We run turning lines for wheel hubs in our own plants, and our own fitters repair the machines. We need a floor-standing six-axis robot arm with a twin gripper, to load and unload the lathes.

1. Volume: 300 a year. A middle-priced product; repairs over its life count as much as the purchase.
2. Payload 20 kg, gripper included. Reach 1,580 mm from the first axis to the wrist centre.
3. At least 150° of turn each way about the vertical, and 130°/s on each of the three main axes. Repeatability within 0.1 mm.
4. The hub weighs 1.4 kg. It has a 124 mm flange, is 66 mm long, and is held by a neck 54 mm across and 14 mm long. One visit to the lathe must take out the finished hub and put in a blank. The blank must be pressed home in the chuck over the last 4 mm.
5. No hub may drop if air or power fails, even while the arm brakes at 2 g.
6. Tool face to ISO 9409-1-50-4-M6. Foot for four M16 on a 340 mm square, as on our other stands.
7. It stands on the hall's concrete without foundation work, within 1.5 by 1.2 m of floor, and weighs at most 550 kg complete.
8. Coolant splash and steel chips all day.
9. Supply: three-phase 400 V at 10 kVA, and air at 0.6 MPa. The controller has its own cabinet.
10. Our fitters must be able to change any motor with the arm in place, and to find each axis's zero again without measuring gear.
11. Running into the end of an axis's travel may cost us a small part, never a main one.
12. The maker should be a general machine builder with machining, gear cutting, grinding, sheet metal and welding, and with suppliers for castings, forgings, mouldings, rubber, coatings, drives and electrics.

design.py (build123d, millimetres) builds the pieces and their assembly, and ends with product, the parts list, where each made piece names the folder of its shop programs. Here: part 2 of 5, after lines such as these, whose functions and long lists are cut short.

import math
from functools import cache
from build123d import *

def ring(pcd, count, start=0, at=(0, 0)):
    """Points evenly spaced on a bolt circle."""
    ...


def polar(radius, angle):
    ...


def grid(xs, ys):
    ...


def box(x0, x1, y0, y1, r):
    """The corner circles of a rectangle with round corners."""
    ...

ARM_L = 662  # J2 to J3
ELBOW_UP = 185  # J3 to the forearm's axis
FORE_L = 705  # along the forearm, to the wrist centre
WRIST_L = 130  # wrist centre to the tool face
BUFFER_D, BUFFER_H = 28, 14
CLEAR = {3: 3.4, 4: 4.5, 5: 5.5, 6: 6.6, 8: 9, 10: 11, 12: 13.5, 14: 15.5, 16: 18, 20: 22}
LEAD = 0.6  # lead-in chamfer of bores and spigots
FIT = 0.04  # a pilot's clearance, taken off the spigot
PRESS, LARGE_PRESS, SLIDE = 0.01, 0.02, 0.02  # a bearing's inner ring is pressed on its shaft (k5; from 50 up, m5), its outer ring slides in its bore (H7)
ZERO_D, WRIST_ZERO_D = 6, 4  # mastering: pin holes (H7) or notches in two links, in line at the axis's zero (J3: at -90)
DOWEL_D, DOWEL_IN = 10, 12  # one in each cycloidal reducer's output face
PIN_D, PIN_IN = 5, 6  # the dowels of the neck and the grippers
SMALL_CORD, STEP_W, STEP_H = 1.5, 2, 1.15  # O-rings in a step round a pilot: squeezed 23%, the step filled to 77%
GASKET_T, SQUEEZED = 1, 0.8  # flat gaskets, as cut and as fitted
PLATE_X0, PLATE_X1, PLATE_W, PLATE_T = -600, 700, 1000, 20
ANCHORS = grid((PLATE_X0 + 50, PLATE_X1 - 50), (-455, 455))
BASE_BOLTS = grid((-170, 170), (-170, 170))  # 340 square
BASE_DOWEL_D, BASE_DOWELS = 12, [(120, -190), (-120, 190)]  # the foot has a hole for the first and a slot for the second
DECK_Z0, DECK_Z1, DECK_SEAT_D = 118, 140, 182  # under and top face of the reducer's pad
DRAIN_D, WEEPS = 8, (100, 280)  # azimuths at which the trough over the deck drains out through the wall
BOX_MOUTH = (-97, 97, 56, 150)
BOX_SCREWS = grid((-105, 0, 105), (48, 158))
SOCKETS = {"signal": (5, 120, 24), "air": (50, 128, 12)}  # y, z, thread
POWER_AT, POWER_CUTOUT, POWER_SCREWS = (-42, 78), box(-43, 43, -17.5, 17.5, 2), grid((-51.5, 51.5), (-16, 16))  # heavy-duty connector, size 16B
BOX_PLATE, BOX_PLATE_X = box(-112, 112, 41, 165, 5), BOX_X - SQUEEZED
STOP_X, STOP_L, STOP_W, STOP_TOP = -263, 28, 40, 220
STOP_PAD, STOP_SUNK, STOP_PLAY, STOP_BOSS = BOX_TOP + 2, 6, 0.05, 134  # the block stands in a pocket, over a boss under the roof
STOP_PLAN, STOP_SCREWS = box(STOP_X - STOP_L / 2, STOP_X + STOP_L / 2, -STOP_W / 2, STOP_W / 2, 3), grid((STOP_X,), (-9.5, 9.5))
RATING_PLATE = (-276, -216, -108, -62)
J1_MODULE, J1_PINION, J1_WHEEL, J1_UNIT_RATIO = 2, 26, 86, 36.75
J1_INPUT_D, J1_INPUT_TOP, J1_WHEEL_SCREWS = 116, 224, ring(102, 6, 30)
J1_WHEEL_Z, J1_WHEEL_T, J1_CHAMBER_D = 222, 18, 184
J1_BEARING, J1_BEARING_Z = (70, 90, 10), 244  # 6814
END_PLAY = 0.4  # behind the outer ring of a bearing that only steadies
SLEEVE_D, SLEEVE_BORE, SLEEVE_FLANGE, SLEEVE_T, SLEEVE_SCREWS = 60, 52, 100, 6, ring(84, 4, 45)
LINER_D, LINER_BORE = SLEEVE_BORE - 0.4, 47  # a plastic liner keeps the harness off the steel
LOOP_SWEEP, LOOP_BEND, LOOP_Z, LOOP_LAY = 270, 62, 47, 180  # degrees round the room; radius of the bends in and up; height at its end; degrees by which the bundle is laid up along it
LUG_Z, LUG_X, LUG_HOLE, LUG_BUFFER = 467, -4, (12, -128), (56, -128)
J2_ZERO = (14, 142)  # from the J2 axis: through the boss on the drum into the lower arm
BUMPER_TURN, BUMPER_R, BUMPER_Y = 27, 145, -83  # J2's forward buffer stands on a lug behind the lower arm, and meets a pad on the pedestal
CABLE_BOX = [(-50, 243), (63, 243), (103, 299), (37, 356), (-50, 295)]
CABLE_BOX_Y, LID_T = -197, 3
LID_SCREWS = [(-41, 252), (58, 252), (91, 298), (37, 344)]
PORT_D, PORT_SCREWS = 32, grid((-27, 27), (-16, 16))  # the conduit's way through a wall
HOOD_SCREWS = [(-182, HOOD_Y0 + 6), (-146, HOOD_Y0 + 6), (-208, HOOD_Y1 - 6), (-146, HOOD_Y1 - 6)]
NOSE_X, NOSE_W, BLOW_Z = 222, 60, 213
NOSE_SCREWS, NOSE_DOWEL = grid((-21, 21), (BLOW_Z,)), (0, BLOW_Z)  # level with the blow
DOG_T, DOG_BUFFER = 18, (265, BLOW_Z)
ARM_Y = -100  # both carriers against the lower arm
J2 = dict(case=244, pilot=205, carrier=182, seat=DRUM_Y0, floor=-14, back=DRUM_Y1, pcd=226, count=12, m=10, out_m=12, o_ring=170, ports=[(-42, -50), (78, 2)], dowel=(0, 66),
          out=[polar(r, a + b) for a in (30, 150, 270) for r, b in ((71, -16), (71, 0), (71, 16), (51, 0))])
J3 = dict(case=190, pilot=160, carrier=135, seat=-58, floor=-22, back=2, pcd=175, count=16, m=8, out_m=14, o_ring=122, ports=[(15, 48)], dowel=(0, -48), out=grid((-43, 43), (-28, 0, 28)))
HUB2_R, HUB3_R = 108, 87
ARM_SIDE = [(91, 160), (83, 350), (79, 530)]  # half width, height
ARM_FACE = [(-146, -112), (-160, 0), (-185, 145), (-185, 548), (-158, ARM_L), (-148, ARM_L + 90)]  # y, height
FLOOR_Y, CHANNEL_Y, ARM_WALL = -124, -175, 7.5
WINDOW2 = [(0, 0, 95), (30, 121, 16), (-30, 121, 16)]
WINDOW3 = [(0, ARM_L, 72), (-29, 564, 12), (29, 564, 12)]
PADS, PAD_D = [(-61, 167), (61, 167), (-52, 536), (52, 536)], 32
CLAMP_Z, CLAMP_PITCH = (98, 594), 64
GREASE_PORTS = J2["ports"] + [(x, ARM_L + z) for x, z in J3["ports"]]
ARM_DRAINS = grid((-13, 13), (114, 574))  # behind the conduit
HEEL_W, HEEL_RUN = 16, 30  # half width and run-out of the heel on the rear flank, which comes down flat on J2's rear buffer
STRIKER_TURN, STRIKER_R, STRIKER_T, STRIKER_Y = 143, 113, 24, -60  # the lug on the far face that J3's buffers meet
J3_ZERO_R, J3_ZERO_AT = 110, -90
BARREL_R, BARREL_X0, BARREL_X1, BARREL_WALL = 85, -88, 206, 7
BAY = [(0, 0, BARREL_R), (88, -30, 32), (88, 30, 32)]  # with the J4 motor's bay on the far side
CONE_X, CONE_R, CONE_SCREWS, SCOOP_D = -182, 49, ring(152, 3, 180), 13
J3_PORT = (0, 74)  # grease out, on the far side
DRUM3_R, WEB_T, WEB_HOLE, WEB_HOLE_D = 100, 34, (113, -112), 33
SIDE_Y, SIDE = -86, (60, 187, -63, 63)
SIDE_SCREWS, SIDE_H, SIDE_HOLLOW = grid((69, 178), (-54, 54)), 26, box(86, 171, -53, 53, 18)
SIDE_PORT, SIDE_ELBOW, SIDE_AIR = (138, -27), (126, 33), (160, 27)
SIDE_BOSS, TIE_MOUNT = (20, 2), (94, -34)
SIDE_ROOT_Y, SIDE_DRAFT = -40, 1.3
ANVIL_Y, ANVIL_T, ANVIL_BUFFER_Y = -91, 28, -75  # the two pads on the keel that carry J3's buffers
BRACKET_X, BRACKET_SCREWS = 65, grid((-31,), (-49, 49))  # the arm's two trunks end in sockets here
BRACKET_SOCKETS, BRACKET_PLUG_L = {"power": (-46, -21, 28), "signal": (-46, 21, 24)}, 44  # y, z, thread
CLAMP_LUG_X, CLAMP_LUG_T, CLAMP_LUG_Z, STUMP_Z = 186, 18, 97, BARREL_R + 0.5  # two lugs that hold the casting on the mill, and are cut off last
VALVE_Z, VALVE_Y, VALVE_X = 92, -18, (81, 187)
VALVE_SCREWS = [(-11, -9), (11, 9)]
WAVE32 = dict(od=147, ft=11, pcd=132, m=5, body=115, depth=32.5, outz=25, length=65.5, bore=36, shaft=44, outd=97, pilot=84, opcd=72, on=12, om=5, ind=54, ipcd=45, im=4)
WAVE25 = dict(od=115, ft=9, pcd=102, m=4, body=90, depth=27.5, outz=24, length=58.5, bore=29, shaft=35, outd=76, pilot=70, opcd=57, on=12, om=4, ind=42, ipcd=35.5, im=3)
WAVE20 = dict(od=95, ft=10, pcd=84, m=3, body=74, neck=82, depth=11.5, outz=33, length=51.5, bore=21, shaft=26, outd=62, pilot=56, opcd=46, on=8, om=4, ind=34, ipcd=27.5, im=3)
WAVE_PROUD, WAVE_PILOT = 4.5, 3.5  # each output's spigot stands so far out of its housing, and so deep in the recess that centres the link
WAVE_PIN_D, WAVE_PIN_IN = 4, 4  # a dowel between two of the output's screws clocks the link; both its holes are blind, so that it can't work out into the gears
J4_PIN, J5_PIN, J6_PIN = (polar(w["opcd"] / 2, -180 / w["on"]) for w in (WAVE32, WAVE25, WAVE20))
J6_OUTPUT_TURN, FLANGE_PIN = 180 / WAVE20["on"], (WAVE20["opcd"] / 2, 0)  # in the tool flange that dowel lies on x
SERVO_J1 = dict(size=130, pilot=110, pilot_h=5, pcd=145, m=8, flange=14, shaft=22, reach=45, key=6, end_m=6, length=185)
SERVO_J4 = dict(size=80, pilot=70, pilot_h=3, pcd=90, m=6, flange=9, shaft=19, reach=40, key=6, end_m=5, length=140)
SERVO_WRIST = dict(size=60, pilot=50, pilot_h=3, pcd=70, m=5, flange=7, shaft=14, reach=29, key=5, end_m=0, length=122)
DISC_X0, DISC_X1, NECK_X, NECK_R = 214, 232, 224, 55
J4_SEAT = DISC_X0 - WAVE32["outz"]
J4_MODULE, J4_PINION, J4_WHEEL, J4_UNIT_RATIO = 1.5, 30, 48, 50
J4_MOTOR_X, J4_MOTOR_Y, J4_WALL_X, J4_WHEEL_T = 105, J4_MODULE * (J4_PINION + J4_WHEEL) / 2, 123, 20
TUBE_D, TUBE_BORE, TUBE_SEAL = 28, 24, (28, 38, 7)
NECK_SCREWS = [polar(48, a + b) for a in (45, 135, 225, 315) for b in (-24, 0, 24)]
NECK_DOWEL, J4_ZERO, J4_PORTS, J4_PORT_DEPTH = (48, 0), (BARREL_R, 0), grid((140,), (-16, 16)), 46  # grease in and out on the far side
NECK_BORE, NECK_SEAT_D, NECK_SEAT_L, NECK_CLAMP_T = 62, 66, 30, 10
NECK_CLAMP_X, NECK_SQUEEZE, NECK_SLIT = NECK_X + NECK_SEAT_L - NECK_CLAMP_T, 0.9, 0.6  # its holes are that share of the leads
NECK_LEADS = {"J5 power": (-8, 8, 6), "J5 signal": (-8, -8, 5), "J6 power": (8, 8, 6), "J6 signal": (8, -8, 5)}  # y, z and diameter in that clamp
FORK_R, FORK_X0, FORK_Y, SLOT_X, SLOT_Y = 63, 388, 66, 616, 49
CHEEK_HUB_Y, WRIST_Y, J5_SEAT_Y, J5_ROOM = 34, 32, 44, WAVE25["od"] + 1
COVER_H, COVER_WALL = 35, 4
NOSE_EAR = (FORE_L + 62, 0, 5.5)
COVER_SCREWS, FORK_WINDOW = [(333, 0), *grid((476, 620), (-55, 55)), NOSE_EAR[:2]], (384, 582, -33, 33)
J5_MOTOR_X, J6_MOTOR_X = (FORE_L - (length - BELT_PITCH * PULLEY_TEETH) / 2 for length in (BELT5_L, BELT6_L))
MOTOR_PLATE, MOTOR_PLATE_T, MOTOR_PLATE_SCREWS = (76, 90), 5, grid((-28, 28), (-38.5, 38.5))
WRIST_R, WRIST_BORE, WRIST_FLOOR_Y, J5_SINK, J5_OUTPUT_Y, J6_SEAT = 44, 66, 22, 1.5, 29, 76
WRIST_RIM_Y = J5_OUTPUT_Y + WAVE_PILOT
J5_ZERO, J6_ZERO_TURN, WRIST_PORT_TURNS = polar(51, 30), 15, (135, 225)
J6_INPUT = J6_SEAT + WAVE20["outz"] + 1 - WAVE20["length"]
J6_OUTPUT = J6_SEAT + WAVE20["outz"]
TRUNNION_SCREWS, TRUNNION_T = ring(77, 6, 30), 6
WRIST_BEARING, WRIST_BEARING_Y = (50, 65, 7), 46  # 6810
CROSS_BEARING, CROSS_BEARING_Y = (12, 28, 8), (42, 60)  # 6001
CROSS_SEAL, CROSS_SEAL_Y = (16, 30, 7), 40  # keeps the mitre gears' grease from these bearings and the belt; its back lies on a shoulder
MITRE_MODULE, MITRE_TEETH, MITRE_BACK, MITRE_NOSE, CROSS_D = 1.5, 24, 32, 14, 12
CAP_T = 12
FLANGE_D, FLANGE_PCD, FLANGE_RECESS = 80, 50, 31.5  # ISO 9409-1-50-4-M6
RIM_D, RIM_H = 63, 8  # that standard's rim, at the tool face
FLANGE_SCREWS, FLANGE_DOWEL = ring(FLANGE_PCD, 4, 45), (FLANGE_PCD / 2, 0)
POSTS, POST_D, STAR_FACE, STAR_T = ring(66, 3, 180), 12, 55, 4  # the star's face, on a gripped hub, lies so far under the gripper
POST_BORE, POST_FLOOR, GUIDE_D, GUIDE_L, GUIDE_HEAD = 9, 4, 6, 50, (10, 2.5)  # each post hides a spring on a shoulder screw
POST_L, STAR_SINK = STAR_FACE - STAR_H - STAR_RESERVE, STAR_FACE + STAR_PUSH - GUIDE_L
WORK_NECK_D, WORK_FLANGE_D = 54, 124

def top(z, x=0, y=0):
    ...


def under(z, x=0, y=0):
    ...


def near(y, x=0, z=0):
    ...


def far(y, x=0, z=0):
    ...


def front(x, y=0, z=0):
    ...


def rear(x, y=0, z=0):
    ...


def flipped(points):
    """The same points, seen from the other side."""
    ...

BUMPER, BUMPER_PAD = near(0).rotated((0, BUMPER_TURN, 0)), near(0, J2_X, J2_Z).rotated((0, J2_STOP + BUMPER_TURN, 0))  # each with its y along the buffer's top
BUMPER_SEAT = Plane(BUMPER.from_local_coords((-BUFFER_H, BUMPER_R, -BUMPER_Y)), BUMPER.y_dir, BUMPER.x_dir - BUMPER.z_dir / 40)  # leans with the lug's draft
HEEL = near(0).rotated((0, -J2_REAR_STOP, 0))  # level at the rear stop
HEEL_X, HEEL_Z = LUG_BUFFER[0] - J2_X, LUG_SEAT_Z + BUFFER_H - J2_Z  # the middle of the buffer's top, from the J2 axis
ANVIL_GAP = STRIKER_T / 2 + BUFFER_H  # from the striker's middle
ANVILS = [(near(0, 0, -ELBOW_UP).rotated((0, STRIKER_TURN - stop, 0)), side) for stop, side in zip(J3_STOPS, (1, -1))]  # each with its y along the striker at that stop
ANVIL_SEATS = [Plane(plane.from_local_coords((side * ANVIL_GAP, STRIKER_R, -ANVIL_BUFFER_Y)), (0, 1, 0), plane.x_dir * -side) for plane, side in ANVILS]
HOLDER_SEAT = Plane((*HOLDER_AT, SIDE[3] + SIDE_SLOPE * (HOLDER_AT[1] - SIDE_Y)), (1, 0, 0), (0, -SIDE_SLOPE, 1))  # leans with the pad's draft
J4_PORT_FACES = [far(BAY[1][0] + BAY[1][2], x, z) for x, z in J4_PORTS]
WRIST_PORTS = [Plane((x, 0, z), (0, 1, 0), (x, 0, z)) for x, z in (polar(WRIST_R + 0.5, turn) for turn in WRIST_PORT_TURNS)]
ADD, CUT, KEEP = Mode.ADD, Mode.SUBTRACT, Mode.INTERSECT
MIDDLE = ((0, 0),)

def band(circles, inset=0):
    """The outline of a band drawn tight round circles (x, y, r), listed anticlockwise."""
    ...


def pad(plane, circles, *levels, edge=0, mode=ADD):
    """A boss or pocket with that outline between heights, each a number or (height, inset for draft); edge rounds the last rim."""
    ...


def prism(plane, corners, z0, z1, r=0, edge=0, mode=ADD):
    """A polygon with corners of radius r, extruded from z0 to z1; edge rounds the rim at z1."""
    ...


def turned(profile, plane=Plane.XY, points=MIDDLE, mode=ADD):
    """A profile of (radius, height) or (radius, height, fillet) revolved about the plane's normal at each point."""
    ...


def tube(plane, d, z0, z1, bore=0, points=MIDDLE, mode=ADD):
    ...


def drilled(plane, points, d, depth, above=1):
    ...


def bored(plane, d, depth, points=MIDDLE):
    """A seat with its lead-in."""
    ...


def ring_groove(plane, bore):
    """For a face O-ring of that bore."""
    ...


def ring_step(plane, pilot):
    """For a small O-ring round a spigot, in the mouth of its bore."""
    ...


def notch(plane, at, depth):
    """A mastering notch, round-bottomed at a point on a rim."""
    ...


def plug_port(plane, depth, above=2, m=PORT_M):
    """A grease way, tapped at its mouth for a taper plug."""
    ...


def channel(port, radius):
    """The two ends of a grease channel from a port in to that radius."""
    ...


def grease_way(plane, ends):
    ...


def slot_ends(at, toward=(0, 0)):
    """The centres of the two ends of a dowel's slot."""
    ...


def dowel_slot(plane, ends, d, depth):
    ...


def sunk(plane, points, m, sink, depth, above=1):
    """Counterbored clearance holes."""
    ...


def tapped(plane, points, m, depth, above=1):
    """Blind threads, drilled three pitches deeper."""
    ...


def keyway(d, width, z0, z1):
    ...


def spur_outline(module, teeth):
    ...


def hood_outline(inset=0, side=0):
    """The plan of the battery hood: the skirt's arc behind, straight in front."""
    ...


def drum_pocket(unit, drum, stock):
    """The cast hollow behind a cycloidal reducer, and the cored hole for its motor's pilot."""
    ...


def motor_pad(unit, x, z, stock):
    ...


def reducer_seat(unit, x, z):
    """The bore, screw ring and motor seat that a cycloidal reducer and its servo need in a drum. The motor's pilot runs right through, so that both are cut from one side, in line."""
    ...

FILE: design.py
def arm_outline(inset):
    low, high = 14, -9  # where the sides leave the hubs
    a, b = Vector(*polar(HUB2_R - inset, low)), Vector(0, ARM_L) + Vector(*polar(HUB3_R - inset, high))
    side = Edge.make_spline([a, *(Vector(w - inset, z) for w, z in ARM_SIDE), b], [Vector(*polar(1, low + 90)), Vector(*polar(1, high + 90))])
    return Wire([side, Edge.make_three_point_arc(b, (0, ARM_L + HUB3_R - inset), (-b.X, b.Y)), side.mirror(Plane.YZ), Edge.make_three_point_arc((-a.X, a.Y), (0, inset - HUB2_R), a)])


def arm_between(*levels):
    return Solid.make_loft([arm_outline(inset).moved(Location(near(y))) for y, inset in levels], ruled=True)


STRIKER = near(0, 0, ARM_L).rotated((0, STRIKER_TURN, 0))


@cache
def lower_arm_body(stock=0):
    with BuildPart() as arm:
        add(arm_between((ARM_Y - 6, 0), (-190, 2.4)))
        with BuildSketch(front(0)) as side:  # full in the middle, falling away toward both hubs
            with BuildLine():
                Spline(*ARM_FACE[:3], tangents=((-0.1, 1), (0, 1)))
                Line(*ARM_FACE[2:4])
                Spline(*ARM_FACE[3:], tangents=((0, 1), (0.08, 1)))
                Polyline(ARM_FACE[-1], (-50, ARM_FACE[-1][1]), (-50, ARM_FACE[0][1]), ARM_FACE[0])
            make_face()
        extrude(side.sketch, 150, both=True, mode=KEEP)
        fillet([e for e in arm.edges() if all(v.Y < -140 for v in e.vertices()) and abs((e @ 0.5).X) + abs((e @ 0.5).Z - 330) / 5 > 70 and e.geom_type != GeomType.LINE], 9)
        add(arm_between((ARM_Y - 6, 0), (ARM_Y - 1, 5)))
        for z, unit in ((0, J2), (ARM_L, J3)):
            pad(far(0, 0, z), [(0, 0, unit["carrier"] / 2 + 9)], (ARM_Y - 2, 0), (ARM_Y + 4 + stock, (6 + stock) / 15))
        pad(STRIKER, box(-STRIKER_T / 2, STRIKER_T / 2, STRIKER_R - 14, STRIKER_R + 15, 4), (6 - ARM_Y, -0.6), (-STRIKER_Y, 0.4))
        pad(BUMPER, box(-BUFFER_H - STRIKER_T, -BUFFER_H, BUMPER_R - 16, BUMPER_R + 16, 2), (24 - BUMPER_Y, -0.6), (-16 - BUMPER_Y, 0.4))
        heel = [(HEEL_X - BUFFER_D / 2, HEEL_Z + 3, 3), (HEEL_X + HEEL_RUN, HEEL_Z + 3, 3), (HEEL_X - BUFFER_D / 2 - 6, HEEL_Z + HEEL_RUN, 3)]
        pad(HEEL, heel, (6 - ARM_Y, -0.4), (HEEL_W - LUG_BUFFER[1], 0.3), edge=2)
        section = lambda z, w, y: Face(band([(w - 20, y - 9, 9), (20 - w, y - 9, 9), (-w - 4, -200, 9), (w + 4, -200, 9)])).moved(Pos(0, 0, z))
        loft([section(z, w, y) for z, w, y in ((164, 46, -186), (172, 50, -179), (186, 52, CHANNEL_Y), (440, 47, CHANNEL_Y), (522, 47, -186))], ruled=True, mode=CUT)  # the channel down the face
        turned([(0, 180), (PAD_D / 2 + 0.5, 180), (PAD_D / 2, 187), (PAD_D / 2 - 1.5, 188.5), (0, 188.5)], near(0), PADS)
        for window in (WINDOW2, WINDOW3):
            pad(near(0), window, (-FLOOR_Y + 1.5, 5), (-FLOOR_Y + 5, 1.5), (195, -1), mode=CUT)
        tunnel = lambda z, w: Face(band(box(ARM_WALL - w, w - ARM_WALL, CHANNEL_Y + ARM_WALL - 1, ARM_Y - 1 - ARM_WALL, 10))).moved(Pos(0, 0, z))
        loft([tunnel(122, 48), tunnel(152, 88), tunnel(350, 81), tunnel(535, 77), tunnel(564, 46)], ruled=True, mode=CUT)
    return arm.part


def make_lower_arm():
    floor = near(FLOOR_Y - 1.5)
    with BuildPart() as arm:
        add(lower_arm_body())
        for z, unit in ((0, J2), (ARM_L, J3)):
            bored(far(ARM_Y + 4, 0, z), unit["carrier"], 4)
            ring_groove(far(ARM_Y, 0, z), unit["o_ring"])
            for port in flipped(unit["ports"]):
                grease_way(far(ARM_Y, 0, z), channel(port, 12))
            dowel_slot(far(ARM_Y, 0, z), flipped(slot_ends(unit["dowel"])), DOWEL_D, DOWEL_IN)
            sunk(near(FLOOR_Y - 1.5, 0, z), unit["out"], unit["out_m"], 1.5, 27)
        drilled(far(ARM_Y), flipped([J2_ZERO]), ZERO_D, 12)
        drilled(STRIKER.offset(-STRIKER_Y).reverse(), [(0, -J3_ZERO_R)], ZERO_D, 14)
        tapped(BUMPER_SEAT, MIDDLE, 6, 11)
        drilled(floor, GREASE_PORTS, 8, 27)
        drilled(floor, ARM_DRAINS, DRAIN_D, 27)
        tapped(floor, grid((-CLAMP_PITCH / 2, CLAMP_PITCH / 2), CLAMP_Z), 5, 10)
    return arm.part


@cache
def elbow_housing_body(stock=0):
    x0, x1, drum = BARREL_X0 - stock, BARREL_X1 + stock, near(0, 0, -ELBOW_UP)
    with BuildPart() as housing:
        tube(front(0), 2 * BARREL_R, 100, x1)
        pad(front(0), BAY, (x0, 0), (160, 0), (168, 6))
        pad(near(0), [(BARREL_X0 + 14, -48, 12), (BARREL_X0 + 14, -138, 12), (30, -ELBOW_UP, 12), (78, -130, 12), (78, -48, 12)], (0, 0), (55, 1.5), edge=6)  # keel
        pad(near(0), [(60, -50, 6), (84, -157, 6), (183, -76, 6), (183, -50, 6)], (0, 0), (WEB_T, 1), edge=4)  # web
        pad(near(0), [(-96, -278, 8), (-40, -262, 8), (-82, -215, 8)], (0, 0), (52, 1.5))  # lug behind the drum
        for plane, side in ANVILS:
            pad(plane, box(*sorted((side * (ANVIL_GAP - 3.5), side * (ANVIL_GAP + ANVIL_T))), STRIKER_R - 17, STRIKER_R + 16, 5), (0, 0), (-ANVIL_Y, 1.7))
        pad(drum, [(0, 0, DRUM3_R)], (0, 0), (-J3["seat"] + stock, 1.6 + stock / 36))
        motor_pad(J3, 0, -ELBOW_UP, stock)
        pad(near(0), box(*SIDE, 10), (-SIDE_ROOT_Y, -SIDE_DRAFT), (-SIDE_Y + stock, stock / 35))
        pad(near(0, *SIDE_BOSS), box(-9, 9, -9, 9, 2), (78, -0.4), (BARREL_R + 4, 0))
        for x in VALVE_X:
            pad(near(0), box(x - 17, x + 17, 60, VALVE_Z + 3.5 + stock, 3), (0, 0), (-VALVE_Y + 15, 0.7))
        for side in (-1, 1):
            pad(far(0), box(CLAMP_LUG_X, x1 + 0.6, *sorted((side * 76, side * CLAMP_LUG_Z)), 2), (0, 0), (CLAMP_LUG_T, 0.6))
        pad(front(0), BAY, (159, BARREL_WALL), (x0 - 1, BARREL_WALL), mode=CUT)
        pad(near(0), box(74, 158, -44, 44, 10), 40, 100, mode=CUT)
        turned([(0, x0), (8.5, x0), (8.5, BARREL_X0 + 18), (0, BARREL_X0 + 26)], front(0), CONE_SCREWS)
        for y, z in BRACKET_SCREWS:
            tube(front(0), 14, BRACKET_X - stock, BRACKET_X + 8, points=[(y, z)])
            pad(front(0), [(y, z, 7.5), (y * 1.3, z * 1.3, 7.5)], BRACKET_X + 3, BRACKET_X + 18)
        pad(front(0), [(0, 0, 50), (88, -30, 27), (88, 30, 27)], J4_MOTOR_X + 3, 160)  # the gear case
        pad(front(0), box(-26, 99, -41, 41, 12), J4_MOTOR_X - stock, J4_MOTOR_X + 4)
        pad(front(0), [(0, 0, 67)], (138, 18), (148, 0), (161, 0))
        pad(front(0), [(0, 0, 43), (J4_MOTOR_Y, 0, 28)], 156, J4_WALL_X, edge=3, mode=CUT)
        seat, mouth = WAVE32["body"] / 2 - stock, WAVE32["od"] / 2 + 0.5 - stock
        turned([(0, 154), (60, 154, 3), (60, 172), (seat, 174.5 + stock), (seat, J4_SEAT + stock), (mouth, J4_SEAT + stock), (mouth, x1 + 1), (0, x1 + 1)], front(0), mode=CUT)
        drilled(front(J4_WALL_X), [(J4_MOTOR_Y, 0)], 52, 30)
        drum_pocket(J3, drum, stock)
        turned([(0, -1), (WEB_HOLE_D / 2 - 1, -1), (WEB_HOLE_D / 2 + 1, 60), (0, 60)], near(0), [WEB_HOLE], CUT)
    return housing.part


BAY_EXIT_D, BAY_EXIT = 28, Plane((-55, 52, -73), (1, 0, 0), (0, 0.27, -0.96))  # the J3 motor's leads leave the bay here, plugs and all
J3_ZERO = polar(J3_ZERO_R, 90 - STRIKER_TURN + J3_ZERO_AT)


def make_elbow_housing():
    motor = rear(J4_MOTOR_X, J4_MOTOR_Y)
    with BuildPart() as housing:
        add(elbow_housing_body())
        reducer_seat(J3, 0, -ELBOW_UP)
        drilled(far(0, 0, -ELBOW_UP), [J3_PORT], 8, 27)
        bored(front(BARREL_X1), WAVE32["od"] + 1, 5)
        bored(front(J4_SEAT), WAVE32["body"], 15)
        ring_step(front(J4_SEAT), WAVE32["body"])
        ring_step(motor, SERVO_J4["pilot"])
        for face in J4_PORT_FACES:
            plug_port(face, J4_PORT_DEPTH)
        notch(front(BARREL_X1), J4_ZERO, 10)
        drilled(front(BARREL_X1), MIDDLE, 2 * CLAMP_LUG_Z + 10, 0, above=2)
        for side in (-1, 1):
            pad(far(0), box(CLAMP_LUG_X - 10, BARREL_X1 + 20, *sorted((side * STUMP_Z, side * (STUMP_Z + 21))), 10), -0.5, CLAMP_LUG_T + 1, mode=CUT)
        drilled(near(J3["seat"], 0, -ELBOW_UP), [J3_ZERO], ZERO_D, 2 - J3["seat"])
        for (plane, side), seat in zip(ANVILS, ANVIL_SEATS):
            pad(plane, box(*sorted((side * 10, side * ANVIL_GAP)), STRIKER_R - 22, STRIKER_R + 22, 1), -STRIKER_Y - 1, 1 - ANVIL_Y, mode=CUT)
            tapped(seat, MIDDLE, 6, 11)
        drilled(near(J3["seat"], 0, -ELBOW_UP), MIDDLE, 2 * DRUM3_R, 0, above=40)
        pad(rear(BARREL_X0), box(-100, 100, -100, 110, 1), 0, 5, mode=CUT)
        tapped(rear(BRACKET_X), BRACKET_SCREWS, 5, 11)
        tapped(front(J4_SEAT), ring(WAVE32["pcd"], 12), 5, 11, above=0)
        bored(motor, SERVO_J4["pilot"], SERVO_J4["pilot_h"] + 1)
        tapped(motor, ring(SERVO_J4["pcd"], 4, 45), 6, 13, above=0)
        bored(rear(J4_MOTOR_X), TUBE_SEAL[1], TUBE_SEAL[2])
        drilled(rear(J4_MOTOR_X), MIDDLE, TUBE_D + 2, 20, above=0)
        tapped(rear(BARREL_X0), CONE_SCREWS, 5, 11)
        tapped(near(SIDE_Y), SIDE_SCREWS, 5, 11)
        drilled(near(-BARREL_R - 4), [SIDE_BOSS], 4, 13)
        for x in VALVE_X:
            pad(top(VALVE_Z, x, VALVE_Y), box(-20, 20, -20, 20, 1), 0, 5, mode=CUT)
            tapped(top(VALVE_Z, x, VALVE_Y), VALVE_SCREWS, 3, 6.5)
        drilled(BAY_EXIT, MIDDLE, BAY_EXIT_D, 16, above=6)
        tapped(HOLDER_SEAT, MIDDLE, 5, 10)
    return housing.part


@cache
def rear_cover_body(stock=0):
    h = BARREL_X0 - CONE_X
    with BuildPart() as cover:
        pad(top(0), [(0, 0, BARREL_R)], (2, 0.8), (h, BARREL_R - CONE_R), edge=5)
        pad(top(0), BAY, (-stock, -0.05 * stock), (5, 0.25))
        pad(top(0), [(0, 0, BARREL_R - 4.5)], (-4, 1), (3, 1.2), (h - COVER_WALL, BARREL_R - CONE_R - 1.5), edge=3, mode=CUT)
        for x, y in CONE_SCREWS:  # bosses under the screws' scoops
            add(Solid.make_cone(11, 9.5, 64, top(-4, x * 0.98, y * 0.98)) & Solid.make_cone(BARREL_R - 1.5 + stock * (BARREL_R - CONE_R) / h, CONE_R - 1.5, h + stock, top(-stock)))
    return cover.part


def make_rear_cover():
    with BuildPart() as cover:
        add(rear_cover_body())
        drilled(top(9), CONE_SCREWS, SCOOP_D, 0, above=60)
        drilled(top(9), CONE_SCREWS, CLEAR[5], 10)
    return cover.part


@cache
def side_cover_body(stock=0):
    with BuildPart() as cover:
        pad(top(0), box(80, 184, -61, 61, 12), (2, 0), (SIDE_H + stock, 4))
        turned([(0, 0), (8.5, 0), (9.5, 40), (0, 40)], top(0), SIDE_SCREWS[2:], CUT)
        pad(top(0), box(*SIDE, 10), (-stock, 0), (5, 0.3))
        pad(top(0), SIDE_HOLLOW, (-stock - 1, 0), (SIDE_H - 7, 1.5), edge=3, mode=CUT)
    return cover.part


def make_side_cover():
    face = top(SIDE_H)
    with BuildPart() as cover:
        add(side_cover_body())
        drilled(top(5), SIDE_SCREWS, CLEAR[5], 6)
        drilled(face, [SIDE_PORT], PORT_D, 8)
        drilled(top(SIDE_H, *SIDE_PORT), PORT_SCREWS, 4, 11)
        drilled(face, [SIDE_ELBOW], 20, 8)
        drilled(face, [SIDE_AIR], 12, 8)
        drilled(face, [TIE_MOUNT], 4, 11)
    return cover.part


FORK = [(FORK_X0, 0, FORK_R), (FORE_L, 0, FORK_R)]
FORK_DRAFT = 1.6


@cache
def forearm_body(stock=0):
    hub = [(0, CHEEK_HUB_Y), (56, CHEEK_HUB_Y), (FORK_R - 1.2, 41), (FORK_R - 1.4, SLOT_Y + 2), (0, SLOT_Y + 2)]
    with BuildPart() as forearm:
        tube(front(0), 2 * NECK_R - 1, DISC_X1, FORK_X0)
        for turn in range(0, 360, 90):  # flutes that clear the screws, and run out toward the fork
            flute = lambda x, r: Face(Wire([Edge.make_three_point_arc(polar(r, 16), polar(r, 45), polar(r, 74)), Edge.make_line(polar(r, 74), polar(70, 81.5)), Edge.make_line(polar(70, 81.5), (70, 70)),
                                            Edge.make_line((70, 70), polar(70, 8.5)), Edge.make_line(polar(70, 8.5), polar(r, 16))])).moved(Location(front(x)) * Rot(0, 0, turn))
            loft([flute(DISC_X1, 41.5), flute(275, 41.5), flute(372, 50)], ruled=True, mode=CUT)
        tube(front(0), 2 * (NECK_R + stock) - FIT, NECK_X - stock, DISC_X1)
        pad(near(0), FORK, *((y, FORK_DRAFT * abs(y) / FORK_Y) for y in (-FORK_Y - stock, 0, FORK_Y + stock)))
        pad(near(0), [NOSE_EAR], *((y, FORK_DRAFT * (abs(y) / FORK_Y - 1)) for y in (-FORK_Y - stock, 0, FORK_Y + stock)))
        pad(top(0), box(SLOT_X, FORE_L + 100, -SLOT_Y, SLOT_Y, 10), -80, 80, mode=CUT)
        for side in (near(0, FORE_L), far(0, FORE_L)):
            turned(hub, side)
            turned([(0, 0), (WAVE25["body"] / 2 - stock, 0), (WAVE25["body"] / 2 - stock, J5_SEAT_Y + stock), (J5_ROOM / 2 - stock, J5_SEAT_Y + stock), (J5_ROOM / 2 - stock, 80), (0, 80)], side, mode=CUT)
        pad(near(0), [(FORK_X0 + 4, 0, 55), (SLOT_X - 18, -45, 10), (SLOT_X - 18, 45, 10)], (-58, 8), (-48, 0), (48, 0), (58, 8), mode=CUT)
        pad(near(0), box(*FORK_WINDOW, 8), -80, 80, mode=CUT)  # the motors go in through here, and are plugged in between them
        tube(front(0), NECK_BORE, NECK_X - 10, FORK_X0, mode=CUT)
    return forearm.part

def make_forearm():
    with BuildPart() as forearm:
        add(forearm_body())
        drilled(front(DISC_X1), NECK_SCREWS, CLEAR[6], 9, above=0)
        drilled(rear(NECK_X), [NECK_DOWEL], PIN_D, PIN_IN + 2)
        bored(rear(NECK_X), NECK_SEAT_D, NECK_SEAT_L)
        drilled(near(-J5_SEAT_Y, FORE_L), [J5_ZERO], WRIST_ZERO_D, 12, above=0)
        for side, motor_x in ((near, J6_MOTOR_X), (far, J5_MOTOR_X)):
            way = -1 if side is near else 1
            bored(side(way * FORK_Y, FORE_L), J5_ROOM, 5)
            bored(side(way * J5_SEAT_Y, FORE_L), WAVE25["body"], 5)
            drilled(side(way * J5_SEAT_Y, FORE_L), ring(WAVE25["pcd"], 12 if side is far else 6), 4, 12, above=0)
            tapped(side(way * FORK_Y), COVER_SCREWS, 4, 7.6)
            drilled(side(way * FORK_Y, motor_x), MOTOR_PLATE_SCREWS, 4, 10)
    return forearm.part


@cache
def fork_cover_body(stock=0):
    with BuildPart() as cover:
        pad(top(0), FORK, (4, FORK_DRAFT + 2.5), (COVER_H, 9), edge=8)
        pad(top(0), FORK, (-stock, FORK_DRAFT - 0.06 * stock), (5, FORK_DRAFT + 0.3))
        pad(top(0), [NOSE_EAR], (-stock, -0.06 * stock), (5, 0.3))
        pad(top(0), FORK, (-4, 7.1), (COVER_H - COVER_WALL, 12.6), edge=4, mode=CUT)
        for x, y in COVER_SCREWS:  # bosses under the screws' scoops
            inward = (math.copysign(1.5, FORE_L - x), 0) if y == 0 else (0, -math.copysign(1.5, y))
            add(Solid.make_cone(6.6, 5.5, 36, top(-4, x + inward[0], y + inward[1])) & Solid.make_loft([band(FORK, 5 + 0.2 * z).moved(Pos(0, 0, z)) for z in (-stock, 33)]))
    return cover.part


def make_fork_cover():
    with BuildPart() as cover:
        add(fork_cover_body())
        sunk(top(5), COVER_SCREWS, 4, 0, 6, above=COVER_H)
    return cover.part


@cache
def wrist_body_body(stock=0):
    nose = WAVE20["od"] / 2
    with BuildPart() as wrist:
        pad(near(0), [(0, 0, WRIST_R + 1), (60, -34, 10), (60, 34, 10)], (1 - WRIST_Y, 1), (0, 0), (WRIST_Y - 1, 1))
        turned([(0, -60), (70, -60), (70, 10), (nose - 0.5, 48), (nose - 0.5, 72), (0, 72)], front(0), mode=KEEP)
        pad(near(0), [(0, 0, WRIST_R + 1)], *((y, 0.3 + abs(y) / WRIST_Y) for y in (-WRIST_RIM_Y - stock, 0, WRIST_Y + stock)))
        turned([(0, 54), (29, 54), (40, 63.5), (nose, 66.5), (nose, J6_SEAT + stock), (0, J6_SEAT + stock)], front(0))
        drilled(near(-WRIST_Y), MIDDLE, WRIST_BORE - 2 * stock, WRIST_Y + WRIST_FLOOR_Y - stock, above=10)
        turned([(0, 20), (21, 20), (21, 64 + stock), (WAVE20["body"] / 2 - stock, 64 + stock), (WAVE20["body"] / 2 - stock, 100), (0, 100)], front(0), mode=CUT)
    return wrist.part


def make_wrist_body():
    with BuildPart() as wrist:
        add(wrist_body_body())
        bored(near(-WRIST_Y), WRIST_BORE, 5)
        ring_step(near(-WRIST_Y), WRIST_BORE)
        tapped(near(-WRIST_Y), TRUNNION_SCREWS, 4, 9)
        drilled(near(-WRIST_Y), [J5_ZERO], WRIST_ZERO_D, 8)
        bored(far(WRIST_RIM_Y), WAVE25["pilot"], WAVE_PILOT)
        drilled(far(J5_OUTPUT_Y), flipped([J5_PIN]), WAVE_PIN_D, WAVE_PIN_IN, above=0)
        for face in WRIST_PORTS:
            plug_port(face, 14)
        sunk(near(WRIST_FLOOR_Y), ring(WAVE25["opcd"], 12), 4, J5_SINK, 8, above=0)
        drilled(far(J5_OUTPUT_Y), MIDDLE, WAVE25["shaft"] + 3, 2)
        bored(front(J6_SEAT), WAVE20["body"], 5)
        ring_step(front(J6_SEAT), WAVE20["body"])
        tapped(front(J6_SEAT), ring(WAVE20["pcd"], 12), 3, 7)
        notch(front(J6_SEAT), polar(WAVE20["od"] / 2, J6_ZERO_TURN), 14)
    return wrist.part


# ================================================================ Turned pieces: (radius, height) round the section
C = LEAD
SLEEVE = [(SLEEVE_BORE / 2 + 2, -SLEEVE_T), (SLEEVE_FLANGE / 2, -SLEEVE_T), (SLEEVE_FLANGE / 2, 0), ((SLEEVE_D - FIT) / 2, 0), ((SLEEVE_D - FIT) / 2, 146), (SLEEVE_D / 2 - 1, 149),
          (SLEEVE_BORE / 2 + 1, 149), (SLEEVE_BORE / 2, 148), (SLEEVE_BORE / 2, 2 - SLEEVE_T)]
LINER_Z0, LINER_Z1 = LOOP_Z + LOOP_BEND - DECK_Z0, max(z for r, z in SLEEVE)  # its collar lies on the sleeve's top, under the harness clamp
SLEEVE_LINER = [(LINER_BORE / 2 + 1, LINER_Z0), (LINER_D / 2 - C, LINER_Z0), (LINER_D / 2, LINER_Z0 + C), (LINER_D / 2, LINER_Z1), (SLEEVE_D / 2 - 1, LINER_Z1), (SLEEVE_D / 2 - 1, LINER_Z1 + 1.5),
                (LINER_BORE / 2 + 1, LINER_Z1 + 1.5), (LINER_BORE / 2, LINER_Z1 + 0.5), (LINER_BORE / 2, LINER_Z0 + 3)]
J1_WHEEL_TIP, J4_WHEEL_TIP = J1_MODULE * (J1_WHEEL / 2 + 1), J4_MODULE * (J4_WHEEL / 2 + 1)
J1_WHEEL_BLANK = [(32, 2), (J1_INPUT_D / 2 + FIT, 2), (J1_INPUT_D / 2 + FIT, 0), (J1_WHEEL_TIP, 0), (J1_WHEEL_TIP, J1_WHEEL_T), (37.5, J1_WHEEL_T), (37.5, 22),
                  ((J1_BEARING[0] + LARGE_PRESS) / 2, 22), ((J1_BEARING[0] + LARGE_PRESS) / 2, 32 - C), (J1_BEARING[0] / 2 - C, 32), (32, 32)]
J4_WHEEL_BLANK = [(16, 2), (WAVE32["ind"] / 2 + FIT, 2), (WAVE32["ind"] / 2 + FIT, 0), (J4_WHEEL_TIP, 0), (J4_WHEEL_TIP, J4_WHEEL_T), (16, J4_WHEEL_T)]
SHOULDER_H = 6  # from a motor's flange to its shaft's shoulder


def pilot_recess(w):
    """The H7 recess, with its lead-in, that centres a link on a strain wave unit's output."""
    return [(w["pilot"] / 2, 0), (w["pilot"] / 2, C - WAVE_PILOT), (w["pilot"] / 2 + C, -WAVE_PILOT)]


def pinion_blank(servo, module, teeth, width):
    bore, tip, hub, end = servo["shaft"] / 2, module * (teeth / 2 + 1), servo["shaft"] / 2 + 7, servo["reach"] + 0.5 - SHOULDER_H
    return [(bore + C, 0), (hub, 0), (hub, end - width), (tip, end - width), (tip, end), (bore, end), (bore, C)]


J1_PINION_BLANK, J4_PINION_BLANK = pinion_blank(SERVO_J1, J1_MODULE, J1_PINION, 21), pinion_blank(SERVO_J4, J4_MODULE, J4_PINION, 18)
DISC_T, DISC_RECESS = DISC_X1 - DISC_X0, DISC_X1 - NECK_X
DISC_HUB_R, DISC_LIP = 69, 0.7  # its hub runs inside the dust ring, and its rim just clear of it
FLANGE_RING = 48  # its O-ring keeps J4's grease from the screws
FOREARM_FLANGE = [(TUBE_D / 2, 2), (23.5, 2), (23.5, STEP_H), (FLANGE_RING / 2 + SMALL_CORD, STEP_H), (FLANGE_RING / 2 + SMALL_CORD, 0), *pilot_recess(WAVE32),
                  (DISC_HUB_R - 1, -WAVE_PILOT), (DISC_HUB_R, 1 - WAVE_PILOT), (DISC_HUB_R, -DISC_LIP), (BARREL_R - 1, -DISC_LIP), (BARREL_R, 1 - DISC_LIP), (BARREL_R, DISC_T - 1.5),
                  (BARREL_R - 1.5, DISC_T), (NECK_R + C, DISC_T), (NECK_R, DISC_T - C), (NECK_R, DISC_T - DISC_RECESS), (TUBE_D / 2, DISC_T - DISC_RECESS)]
DUST_SPIGOT = (WAVE32["od"] + 1 - FIT) / 2  # set in the housing's mouth with retaining compound
DUST_RING = [(71, -4), (DUST_SPIGOT - C, -4), (DUST_SPIGOT, C - 4), (DUST_SPIGOT, 0), (BARREL_R - 2.5, 0), (BARREL_R - 2.5, 6.5), (71, 6.5)]
TUBE_L = NECK_X - J4_MOTOR_X + 2
CABLE_TUBE = [(TUBE_BORE / 2, 2 - TUBE_L), (TUBE_BORE / 2 + 0.9, -TUBE_L), (TUBE_D / 2 - 0.6, -TUBE_L), (TUBE_D / 2 - FIT, 2 - TUBE_L), (TUBE_D / 2 - FIT, 0), (17, 0), (17, 3),
              (TUBE_BORE / 2 + 1, 3), (TUBE_BORE / 2, 2)]
TRUNNION_END = CROSS_BEARING_Y[1] + CROSS_BEARING[2]
TRUNNION_SEAT, CROSS_SEAT, CROSS_STEP = (WRIST_BEARING[0] + LARGE_PRESS) / 2, (CROSS_BEARING[1] + SLIDE) / 2, CROSS_BEARING_Y[0] + CROSS_BEARING[2]
CROSS_FLOAT = 0.1  # the step between the outer rings is so much shorter than the spacer
SEAL_SEAT, SEAL_LAND = CROSS_SEAL[1] / 2, CROSS_SEAL[0] / 2
TRUNNION = [(SEAL_SEAT + C, WRIST_Y - 4), ((WRIST_BORE - FIT) / 2 - C, WRIST_Y - 4), ((WRIST_BORE - FIT) / 2, WRIST_Y - 4 + C), ((WRIST_BORE - FIT) / 2, WRIST_Y), (43, WRIST_Y), (43, WRIST_Y + TRUNNION_T),
            (26.5, WRIST_Y + TRUNNION_T), (26.5, WRIST_BEARING_Y), (TRUNNION_SEAT, WRIST_BEARING_Y), (TRUNNION_SEAT, 54), (23.5, 56), (23.5, TRUNNION_END),
            (CROSS_SEAT + C, TRUNNION_END), (CROSS_SEAT, TRUNNION_END - C), (CROSS_SEAT, CROSS_BEARING_Y[1] - CROSS_FLOAT), (12, CROSS_BEARING_Y[1] - CROSS_FLOAT), (12, CROSS_STEP),
            (CROSS_SEAT, CROSS_STEP), (CROSS_SEAT, CROSS_SEAL_Y + C), (CROSS_SEAT + C / 2, CROSS_SEAL_Y), (SEAL_SEAT, CROSS_SEAL_Y), (SEAL_SEAT, WRIST_Y - 2.5)]
CAP_R, CAP_SPIGOT, CAP_SEAT, CAP_FLOOR = 57, (WAVE25["body"] - FIT) / 2, (WRIST_BEARING[1] + SLIDE) / 2, WRIST_BEARING_Y + WRIST_BEARING[2] + END_PLAY - J5_SEAT_Y
BEARING_CAP = [(CAP_SEAT + C, 0), (42.6, 0), (42.6, -4), (CAP_SPIGOT - C, -4), (CAP_SPIGOT, C - 4), (CAP_SPIGOT, 0), (CAP_R, 0), (CAP_R, CAP_T), (30.6, CAP_T), (30.6, CAP_FLOOR),
               (CAP_SEAT, CAP_FLOOR), (CAP_SEAT, C)]
PULLEY_Y0, PULLEY_Y1, SHAFT_R, JOURNAL_R = 73.5, 95.5, (CROSS_D - FIT) / 2, (CROSS_D + PRESS) / 2
CROSS_SHAFT = [(0, MITRE_NOSE + 0.5), (SHAFT_R - C, MITRE_NOSE + 0.5), (SHAFT_R, MITRE_NOSE + 0.5 + C), (SHAFT_R, MITRE_BACK), (SEAL_LAND - 0.5, MITRE_BACK), (SEAL_LAND, MITRE_BACK + 1.5),
               (SEAL_LAND, CROSS_BEARING_Y[0]), (JOURNAL_R, CROSS_BEARING_Y[0]), (JOURNAL_R, TRUNNION_END), (SHAFT_R, TRUNNION_END + 0.5), (SHAFT_R, 90 - C), (SHAFT_R - C, 90), (0, 90)]
MITRE_KEY, PULLEY_KEY, KEY_L = 25, 81, 12  # middles of the key seats
STUB_T = 5
J6_STUB = [(0, MITRE_NOSE + 0.5), (SHAFT_R - C, MITRE_NOSE + 0.5), (SHAFT_R, MITRE_NOSE + 0.5 + C), (SHAFT_R, MITRE_BACK), (9, MITRE_BACK), (9, J6_INPUT - STUB_T), (WAVE20["ind"] / 2, J6_INPUT - STUB_T),
           (WAVE20["ind"] / 2, J6_INPUT), ((WAVE20["bore"] - FIT) / 2, J6_INPUT), ((WAVE20["bore"] - FIT) / 2, J6_INPUT + 4 - C), (WAVE20["bore"] / 2 - C, J6_INPUT + 4), (0, J6_INPUT + 4)]
PULLEY_SPACER = [(6.1, 0), (8, 0), (8, PULLEY_Y0 - TRUNNION_END), (6.1, PULLEY_Y0 - TRUNNION_END)]
BEARING_SPACER = [(6.1, CROSS_STEP), (8, CROSS_STEP), (8, CROSS_BEARING_Y[1]), (6.1, CROSS_BEARING_Y[1])]  # takes the end screw's pull past the balls
FLANGE_T = WRIST_L - J6_OUTPUT
TOOL_FLANGE = [(0, 2), (14.5, 2), (14.5, 0), *pilot_recess(WAVE20), (FLANGE_D / 2, -WAVE_PILOT), (FLANGE_D / 2, FLANGE_T - RIM_H - 1), (FLANGE_D / 2 - 1, FLANGE_T - RIM_H),
               (RIM_D / 2, FLANGE_T - RIM_H), (RIM_D / 2, FLANGE_T - C), (RIM_D / 2 - C, FLANGE_T),
               (FLANGE_RECESS / 2 + C, FLANGE_T), (FLANGE_RECESS / 2, FLANGE_T - C), (FLANGE_RECESS / 2, FLANGE_T - 6), (0, FLANGE_T - 6)]
PLUG_R = (FLANGE_RECESS - FIT) / 2
CENTRING_PLUG = [(0, -4), (PLUG_R - C, -4), (PLUG_R, C - 4), (PLUG_R, 5.8 - C), (PLUG_R - C, 5.8), (0, 5.8)]
WORKPIECE = [(18, -66), (28, -66), (29, -65), (29, -48), (31, -48), (33, -20), (WORK_FLANGE_D / 2 - 1, -20), (WORK_FLANGE_D / 2, -19), (WORK_FLANGE_D / 2, -15), (WORK_FLANGE_D / 2 - 1, -14),
             (WORK_NECK_D / 2, -14), (WORK_NECK_D / 2, -1), (WORK_NECK_D / 2 - 1, 0), (18, 0)]


def revolved(profile):
    with BuildPart() as piece:
        turned(profile)
    return piece.part


def make_cable_sleeve():
    with BuildPart() as sleeve:
        turned(SLEEVE)
        drilled(under(-SLEEVE_T), SLEEVE_SCREWS, CLEAR[5], SLEEVE_T + 1)
    return sleeve.part


def make_sleeve_liner():
    return revolved(SLEEVE_LINER)


def cut_teeth(module, teeth, z0, z1):
    extrude((Face(Wire.make_circle(module * teeth)) - spur_outline(module, teeth)).moved(Pos(0, 0, z0)), z1 - z0, dir=(0, 0, 1), mode=CUT)


def make_j1_wheel():
    with BuildPart() as wheel:
        turned([(r + (r == J1_WHEEL_TIP), z) for r, z in J1_WHEEL_BLANK])
        cut_teeth(J1_MODULE, J1_WHEEL, -1, J1_WHEEL_T + 1)
        drilled(top(J1_WHEEL_T), J1_WHEEL_SCREWS, CLEAR[5], J1_WHEEL_T)
    return wheel.part


def make_j4_wheel():
    with BuildPart() as wheel:
        turned([(r + (r == J4_WHEEL_TIP), z) for r, z in J4_WHEEL_BLANK])
        cut_teeth(J4_MODULE, J4_WHEEL, -1, J4_WHEEL_T + 1)
        sunk(top(J4_WHEEL_T), ring(WAVE32["ipcd"], 6), 4, 7, J4_WHEEL_T)
    return wheel.part


def pinion(blank, servo, module, teeth):
    with BuildPart() as gear:
        turned([(r + (r == blank[3][0]), z) for r, z in blank])
        cut_teeth(module, teeth, blank[3][1] - 1, blank[4][1] + 1)
        keyway(servo["shaft"], servo["key"], -1, 50)
    return gear.part


def make_j1_pinion():
    return pinion(J1_PINION_BLANK, SERVO_J1, J1_MODULE, J1_PINION)


def make_j4_pinion():
    return pinion(J4_PINION_BLANK, SERVO_J4, J4_MODULE, J4_PINION)


def make_forearm_flange():
    floor = top(DISC_T - DISC_RECESS)
    with BuildPart() as flange:
        turned(FOREARM_FLANGE)
        sunk(floor, ring(WAVE32["opcd"], 12), 5, 5.5, 12, above=0)
        drilled(floor, NECK_SCREWS, 6, 15, above=0)
        drilled(under(0), flipped([J4_PIN]), WAVE_PIN_D, WAVE_PIN_IN, above=0)
        drilled(floor, [NECK_DOWEL], PIN_D, PIN_IN, above=0)
        notch(top(DISC_T), J4_ZERO, DISC_T + 1)
    return flange.part


def make_dust_ring():
    return revolved(DUST_RING)


def make_cable_tube():
    return revolved(CABLE_TUBE)


def make_trunnion():
    with BuildPart() as trunnion:
        turned(TRUNNION)
        drilled(top(WRIST_Y + TRUNNION_T), TRUNNION_SCREWS, CLEAR[4], TRUNNION_T + 1)
    return trunnion.part


def make_bearing_cap():
    with BuildPart() as cap:
        turned(BEARING_CAP)
        drilled(top(CAP_T), ring(WAVE25["pcd"], 6), CLEAR[4], CAP_T + 1)
        plug_port(top(CAP_T, *J5_ZERO), CAP_T + 1)  # lets the mastering pin through
    return cap.part


def key_seat(z):
    """For a parallel key 4 x 4 x 12, DIN 6885 A."""
    pad(front(0, 0, z), [(0, 2 - KEY_L / 2, 2), (0, KEY_L / 2 - 2, 2)], CROSS_D / 2 - 2.5, CROSS_D, mode=CUT)


def make_cross_shaft():
    with BuildPart() as shaft:
        turned(CROSS_SHAFT)
        key_seat(MITRE_KEY)
        key_seat(PULLEY_KEY)
        tapped(under(CROSS_SHAFT[0][1]), MIDDLE, 4, 9)
        tapped(top(CROSS_SHAFT[-1][1]), MIDDLE, 4, 9)
    return shaft.part


def make_j6_stub():
    with BuildPart() as stub:
        turned(J6_STUB)
        key_seat(MITRE_KEY)
        tapped(under(J6_STUB[0][1]), MIDDLE, 4, 9)
        drilled(top(J6_INPUT), ring(WAVE20["ipcd"], 6), CLEAR[3], STUB_T + 1, above=0)
    return stub.part


def make_pulley_spacer():
    return revolved(PULLEY_SPACER)


def make_bearing_spacer():
    return revolved(BEARING_SPACER)


J6_ZERO = polar(FLANGE_D / 2, J6_ZERO_TURN - 90)


def make_tool_flange():
    with BuildPart() as flange:
        turned(TOOL_FLANGE)
        sunk(top(FLANGE_T), ring(WAVE20["opcd"], 8, J6_OUTPUT_TURN), 4, 10, FLANGE_T + 1)
        drilled(under(0), [FLANGE_PIN], WAVE_PIN_D, WAVE_PIN_IN, above=0)
        tapped(top(FLANGE_T), FLANGE_SCREWS, 6, 12)
        drilled(top(FLANGE_T), [FLANGE_DOWEL], 6, 8)
        notch(top(FLANGE_T), J6_ZERO, RIM_H + 10)
    return flange.part


def make_centring_plug():
    return revolved(CENTRING_PLUG)


def make_stop_post():
    with BuildPart() as post:
        tube(top(0), POST_D, 0, POST_L, bore=GUIDE_D + 0.2)
        drilled(top(POST_L), MIDDLE, POST_BORE, POST_L - POST_FLOOR)
    return post.part


def make_workpiece():
    return revolved(WORKPIECE)


# ================================================================ Milled and laser-cut pieces
def make_floor_plate():
    with BuildPart() as plate:
        pad(top(0), box(PLATE_X0, PLATE_X1, -PLATE_W / 2, PLATE_W / 2, 10), 0, PLATE_T)
        drilled(top(PLATE_T), ANCHORS, CLEAR[20], PLATE_T + 1)
        drilled(top(PLATE_T), BASE_BOLTS, 16, PLATE_T + 1)
        drilled(top(PLATE_T), BASE_DOWELS, BASE_DOWEL_D, PLATE_T + 1)
    return plate.part


POWER_SEAT = top(LID_T, -POWER_AT[0], POWER_AT[1])


def make_connector_plate():
    with BuildPart() as plate:
        pad(top(0), BOX_PLATE, 0, LID_T)
        drilled(top(LID_T), BOX_SCREWS, CLEAR[5], LID_T + 1)
        for y, z, thread in SOCKETS.values():
            drilled(top(LID_T), [(-y, z)], thread + 0.5, LID_T + 1)
        pad(POWER_SEAT, POWER_CUTOUT, -LID_T - 1, 1, mode=CUT)
        drilled(POWER_SEAT, POWER_SCREWS, 4, LID_T + 1)
    return plate.part


def make_rating_plate():
    with BuildPart() as plate:
        pad(top(0), box(*RATING_PLATE, 2), 0, 1)
    return plate.part


def make_cable_box_lid():
    with BuildPart() as lid:
        prism(top(0), CABLE_BOX, 0, LID_T, r=6)
        drilled(top(LID_T), LID_SCREWS, CLEAR[5], LID_T + 1)
    return lid.part


def make_stop_block():
    with BuildPart() as block:
        pad(top(0), STOP_PLAN, STOP_PAD - STOP_SUNK, STOP_TOP)
        sunk(top(STOP_TOP), STOP_SCREWS, 10, 10, STOP_TOP - STOP_PAD + STOP_SUNK + 1)
    return block.part


DOG_FOOT, DOG_X1, DOG_Z0, DOG_Z1, DOG_ROOT = 14, 282, 198, 228, 4


def make_stop_dog():
    """The buffers take a slow overrun. At full speed the soft tongue bends, at 20 to 30 kN, before any screw or casting gives; it is then renewed."""
    root = NOSE_X + DOG_FOOT
    with BuildPart() as dog:
        half = [(NOSE_X, NOSE_W / 2), (root, NOSE_W / 2), (root, DOG_T / 2), (DOG_X1, DOG_T / 2)]
        prism(top(0), half + flipped(half[::-1]), DOG_Z0, DOG_Z1)
        fillet([e for e in dog.edges().filter_by(Axis.Z) if abs(e.center().X - root) < 0.01 and abs(e.center().Y) < DOG_T], DOG_ROOT)
        drilled(front(root), NOSE_SCREWS, CLEAR[10], DOG_FOOT + 1)
        drilled(rear(NOSE_X), flipped([NOSE_DOWEL]), 12, 10)
        drilled(near(-DOG_T / 2), [DOG_BUFFER], 6, DOG_T + 1)
    return dog.part


TENSION = 2  # the slots' reach each way


def make_motor_plate():
    w, h = MOTOR_PLATE
    with BuildPart() as plate:
        pad(top(0), box(-w / 2, w / 2, -h / 2, h / 2, 5), 0, MOTOR_PLATE_T)
        drilled(top(MOTOR_PLATE_T), MIDDLE, SERVO_WRIST["pilot"] + 0.2, 6)
        drilled(top(MOTOR_PLATE_T), ring(SERVO_WRIST["pcd"], 4, 45), 5, 6)
        for x, y in MOTOR_PLATE_SCREWS:
            pad(top(0), [(x - TENSION, y, CLEAR[4] / 2), (x + TENSION, y, CLEAR[4] / 2)], -1, 6, mode=CUT)
    return plate.part


def make_fork_gasket():
    with BuildPart() as gasket:
        pad(top(0), FORK, (0, FORK_DRAFT + 0.4), (GASKET_T, FORK_DRAFT + 0.4))
        pad(top(0), [NOSE_EAR], 0, GASKET_T)
        pad(top(0), [(FORK_X0 + 3, 0, 51), (FORE_L, 0, 51)], -1, 2, mode=CUT)
        drilled(top(GASKET_T), COVER_SCREWS, CLEAR[4], 2)
    return gasket.part


def make_rear_gasket():
    with BuildPart() as gasket:
        pad(top(0), BAY, 0, GASKET_T)
        pad(top(0), BAY, (-1, BARREL_WALL), (2, BARREL_WALL), mode=CUT)
        tube(top(0), 16, 0, GASKET_T, points=CONE_SCREWS)
        drilled(top(GASKET_T), CONE_SCREWS, CLEAR[5], 2)
    return gasket.part


def frame_gasket(outline, opening, holes):
    with BuildPart() as gasket:
        pad(top(0), outline, 0, GASKET_T)
        pad(top(0), opening, -1, 2, mode=CUT)
        drilled(top(GASKET_T), holes, CLEAR[5], 2)
    return gasket.part


def make_side_gasket():
    return frame_gasket(box(*SIDE, 10), SIDE_HOLLOW, SIDE_SCREWS)


def make_neck_cable_clamp():
    """The wrist motors' leads are laid in through its slits. Squeezed by its seat, it closes on them, so that J4 twists them behind it and not at their plugs."""
    with BuildPart() as clamp:
        tube(top(0), NECK_SEAT_D + 1.5, 0, NECK_CLAMP_T)
        for y, z, d in NECK_LEADS.values():
            drilled(top(NECK_CLAMP_T), [(y, z)], d * NECK_SQUEEZE, NECK_CLAMP_T + 1)
            pad(top(0), [(y, z, NECK_SLIT / 2), (4 * y, 4 * z, NECK_SLIT / 2)], -1, NECK_CLAMP_T + 1, mode=CUT)
    return clamp.part


def make_plug_bracket():
    with BuildPart() as bracket:
        pad(top(0), [(*BRACKET_SCREWS[1], 7), *((*BRACKET_SOCKETS[name][:2], 21) for name in ("signal", "power")), (*BRACKET_SCREWS[0], 7)], 0, LID_T)
        drilled(top(LID_T), BRACKET_SCREWS, CLEAR[5], LID_T + 1)
        for y, z, thread in BRACKET_SOCKETS.values():
            drilled(top(LID_T), [(y, z)], thread + 0.5, LID_T + 1)
    return bracket.part


def make_connector_gasket():
    return frame_gasket(BOX_PLATE, box(*BOX_MOUTH, 8), BOX_SCREWS)


def make_hood_gasket():
    with BuildPart() as gasket:
        extrude(hood_outline(), GASKET_T, dir=(0, 0, 1))
        extrude(hood_outline(1 + COVER_WALL, 11).moved(Pos(0, 0, -1)), GASKET_T + 2, dir=(0, 0, 1), mode=CUT)
        drilled(top(GASKET_T), HOOD_SCREWS, CLEAR[4], 2)
    return gasket.part


GRIPPER_TURNS = (0, 180)
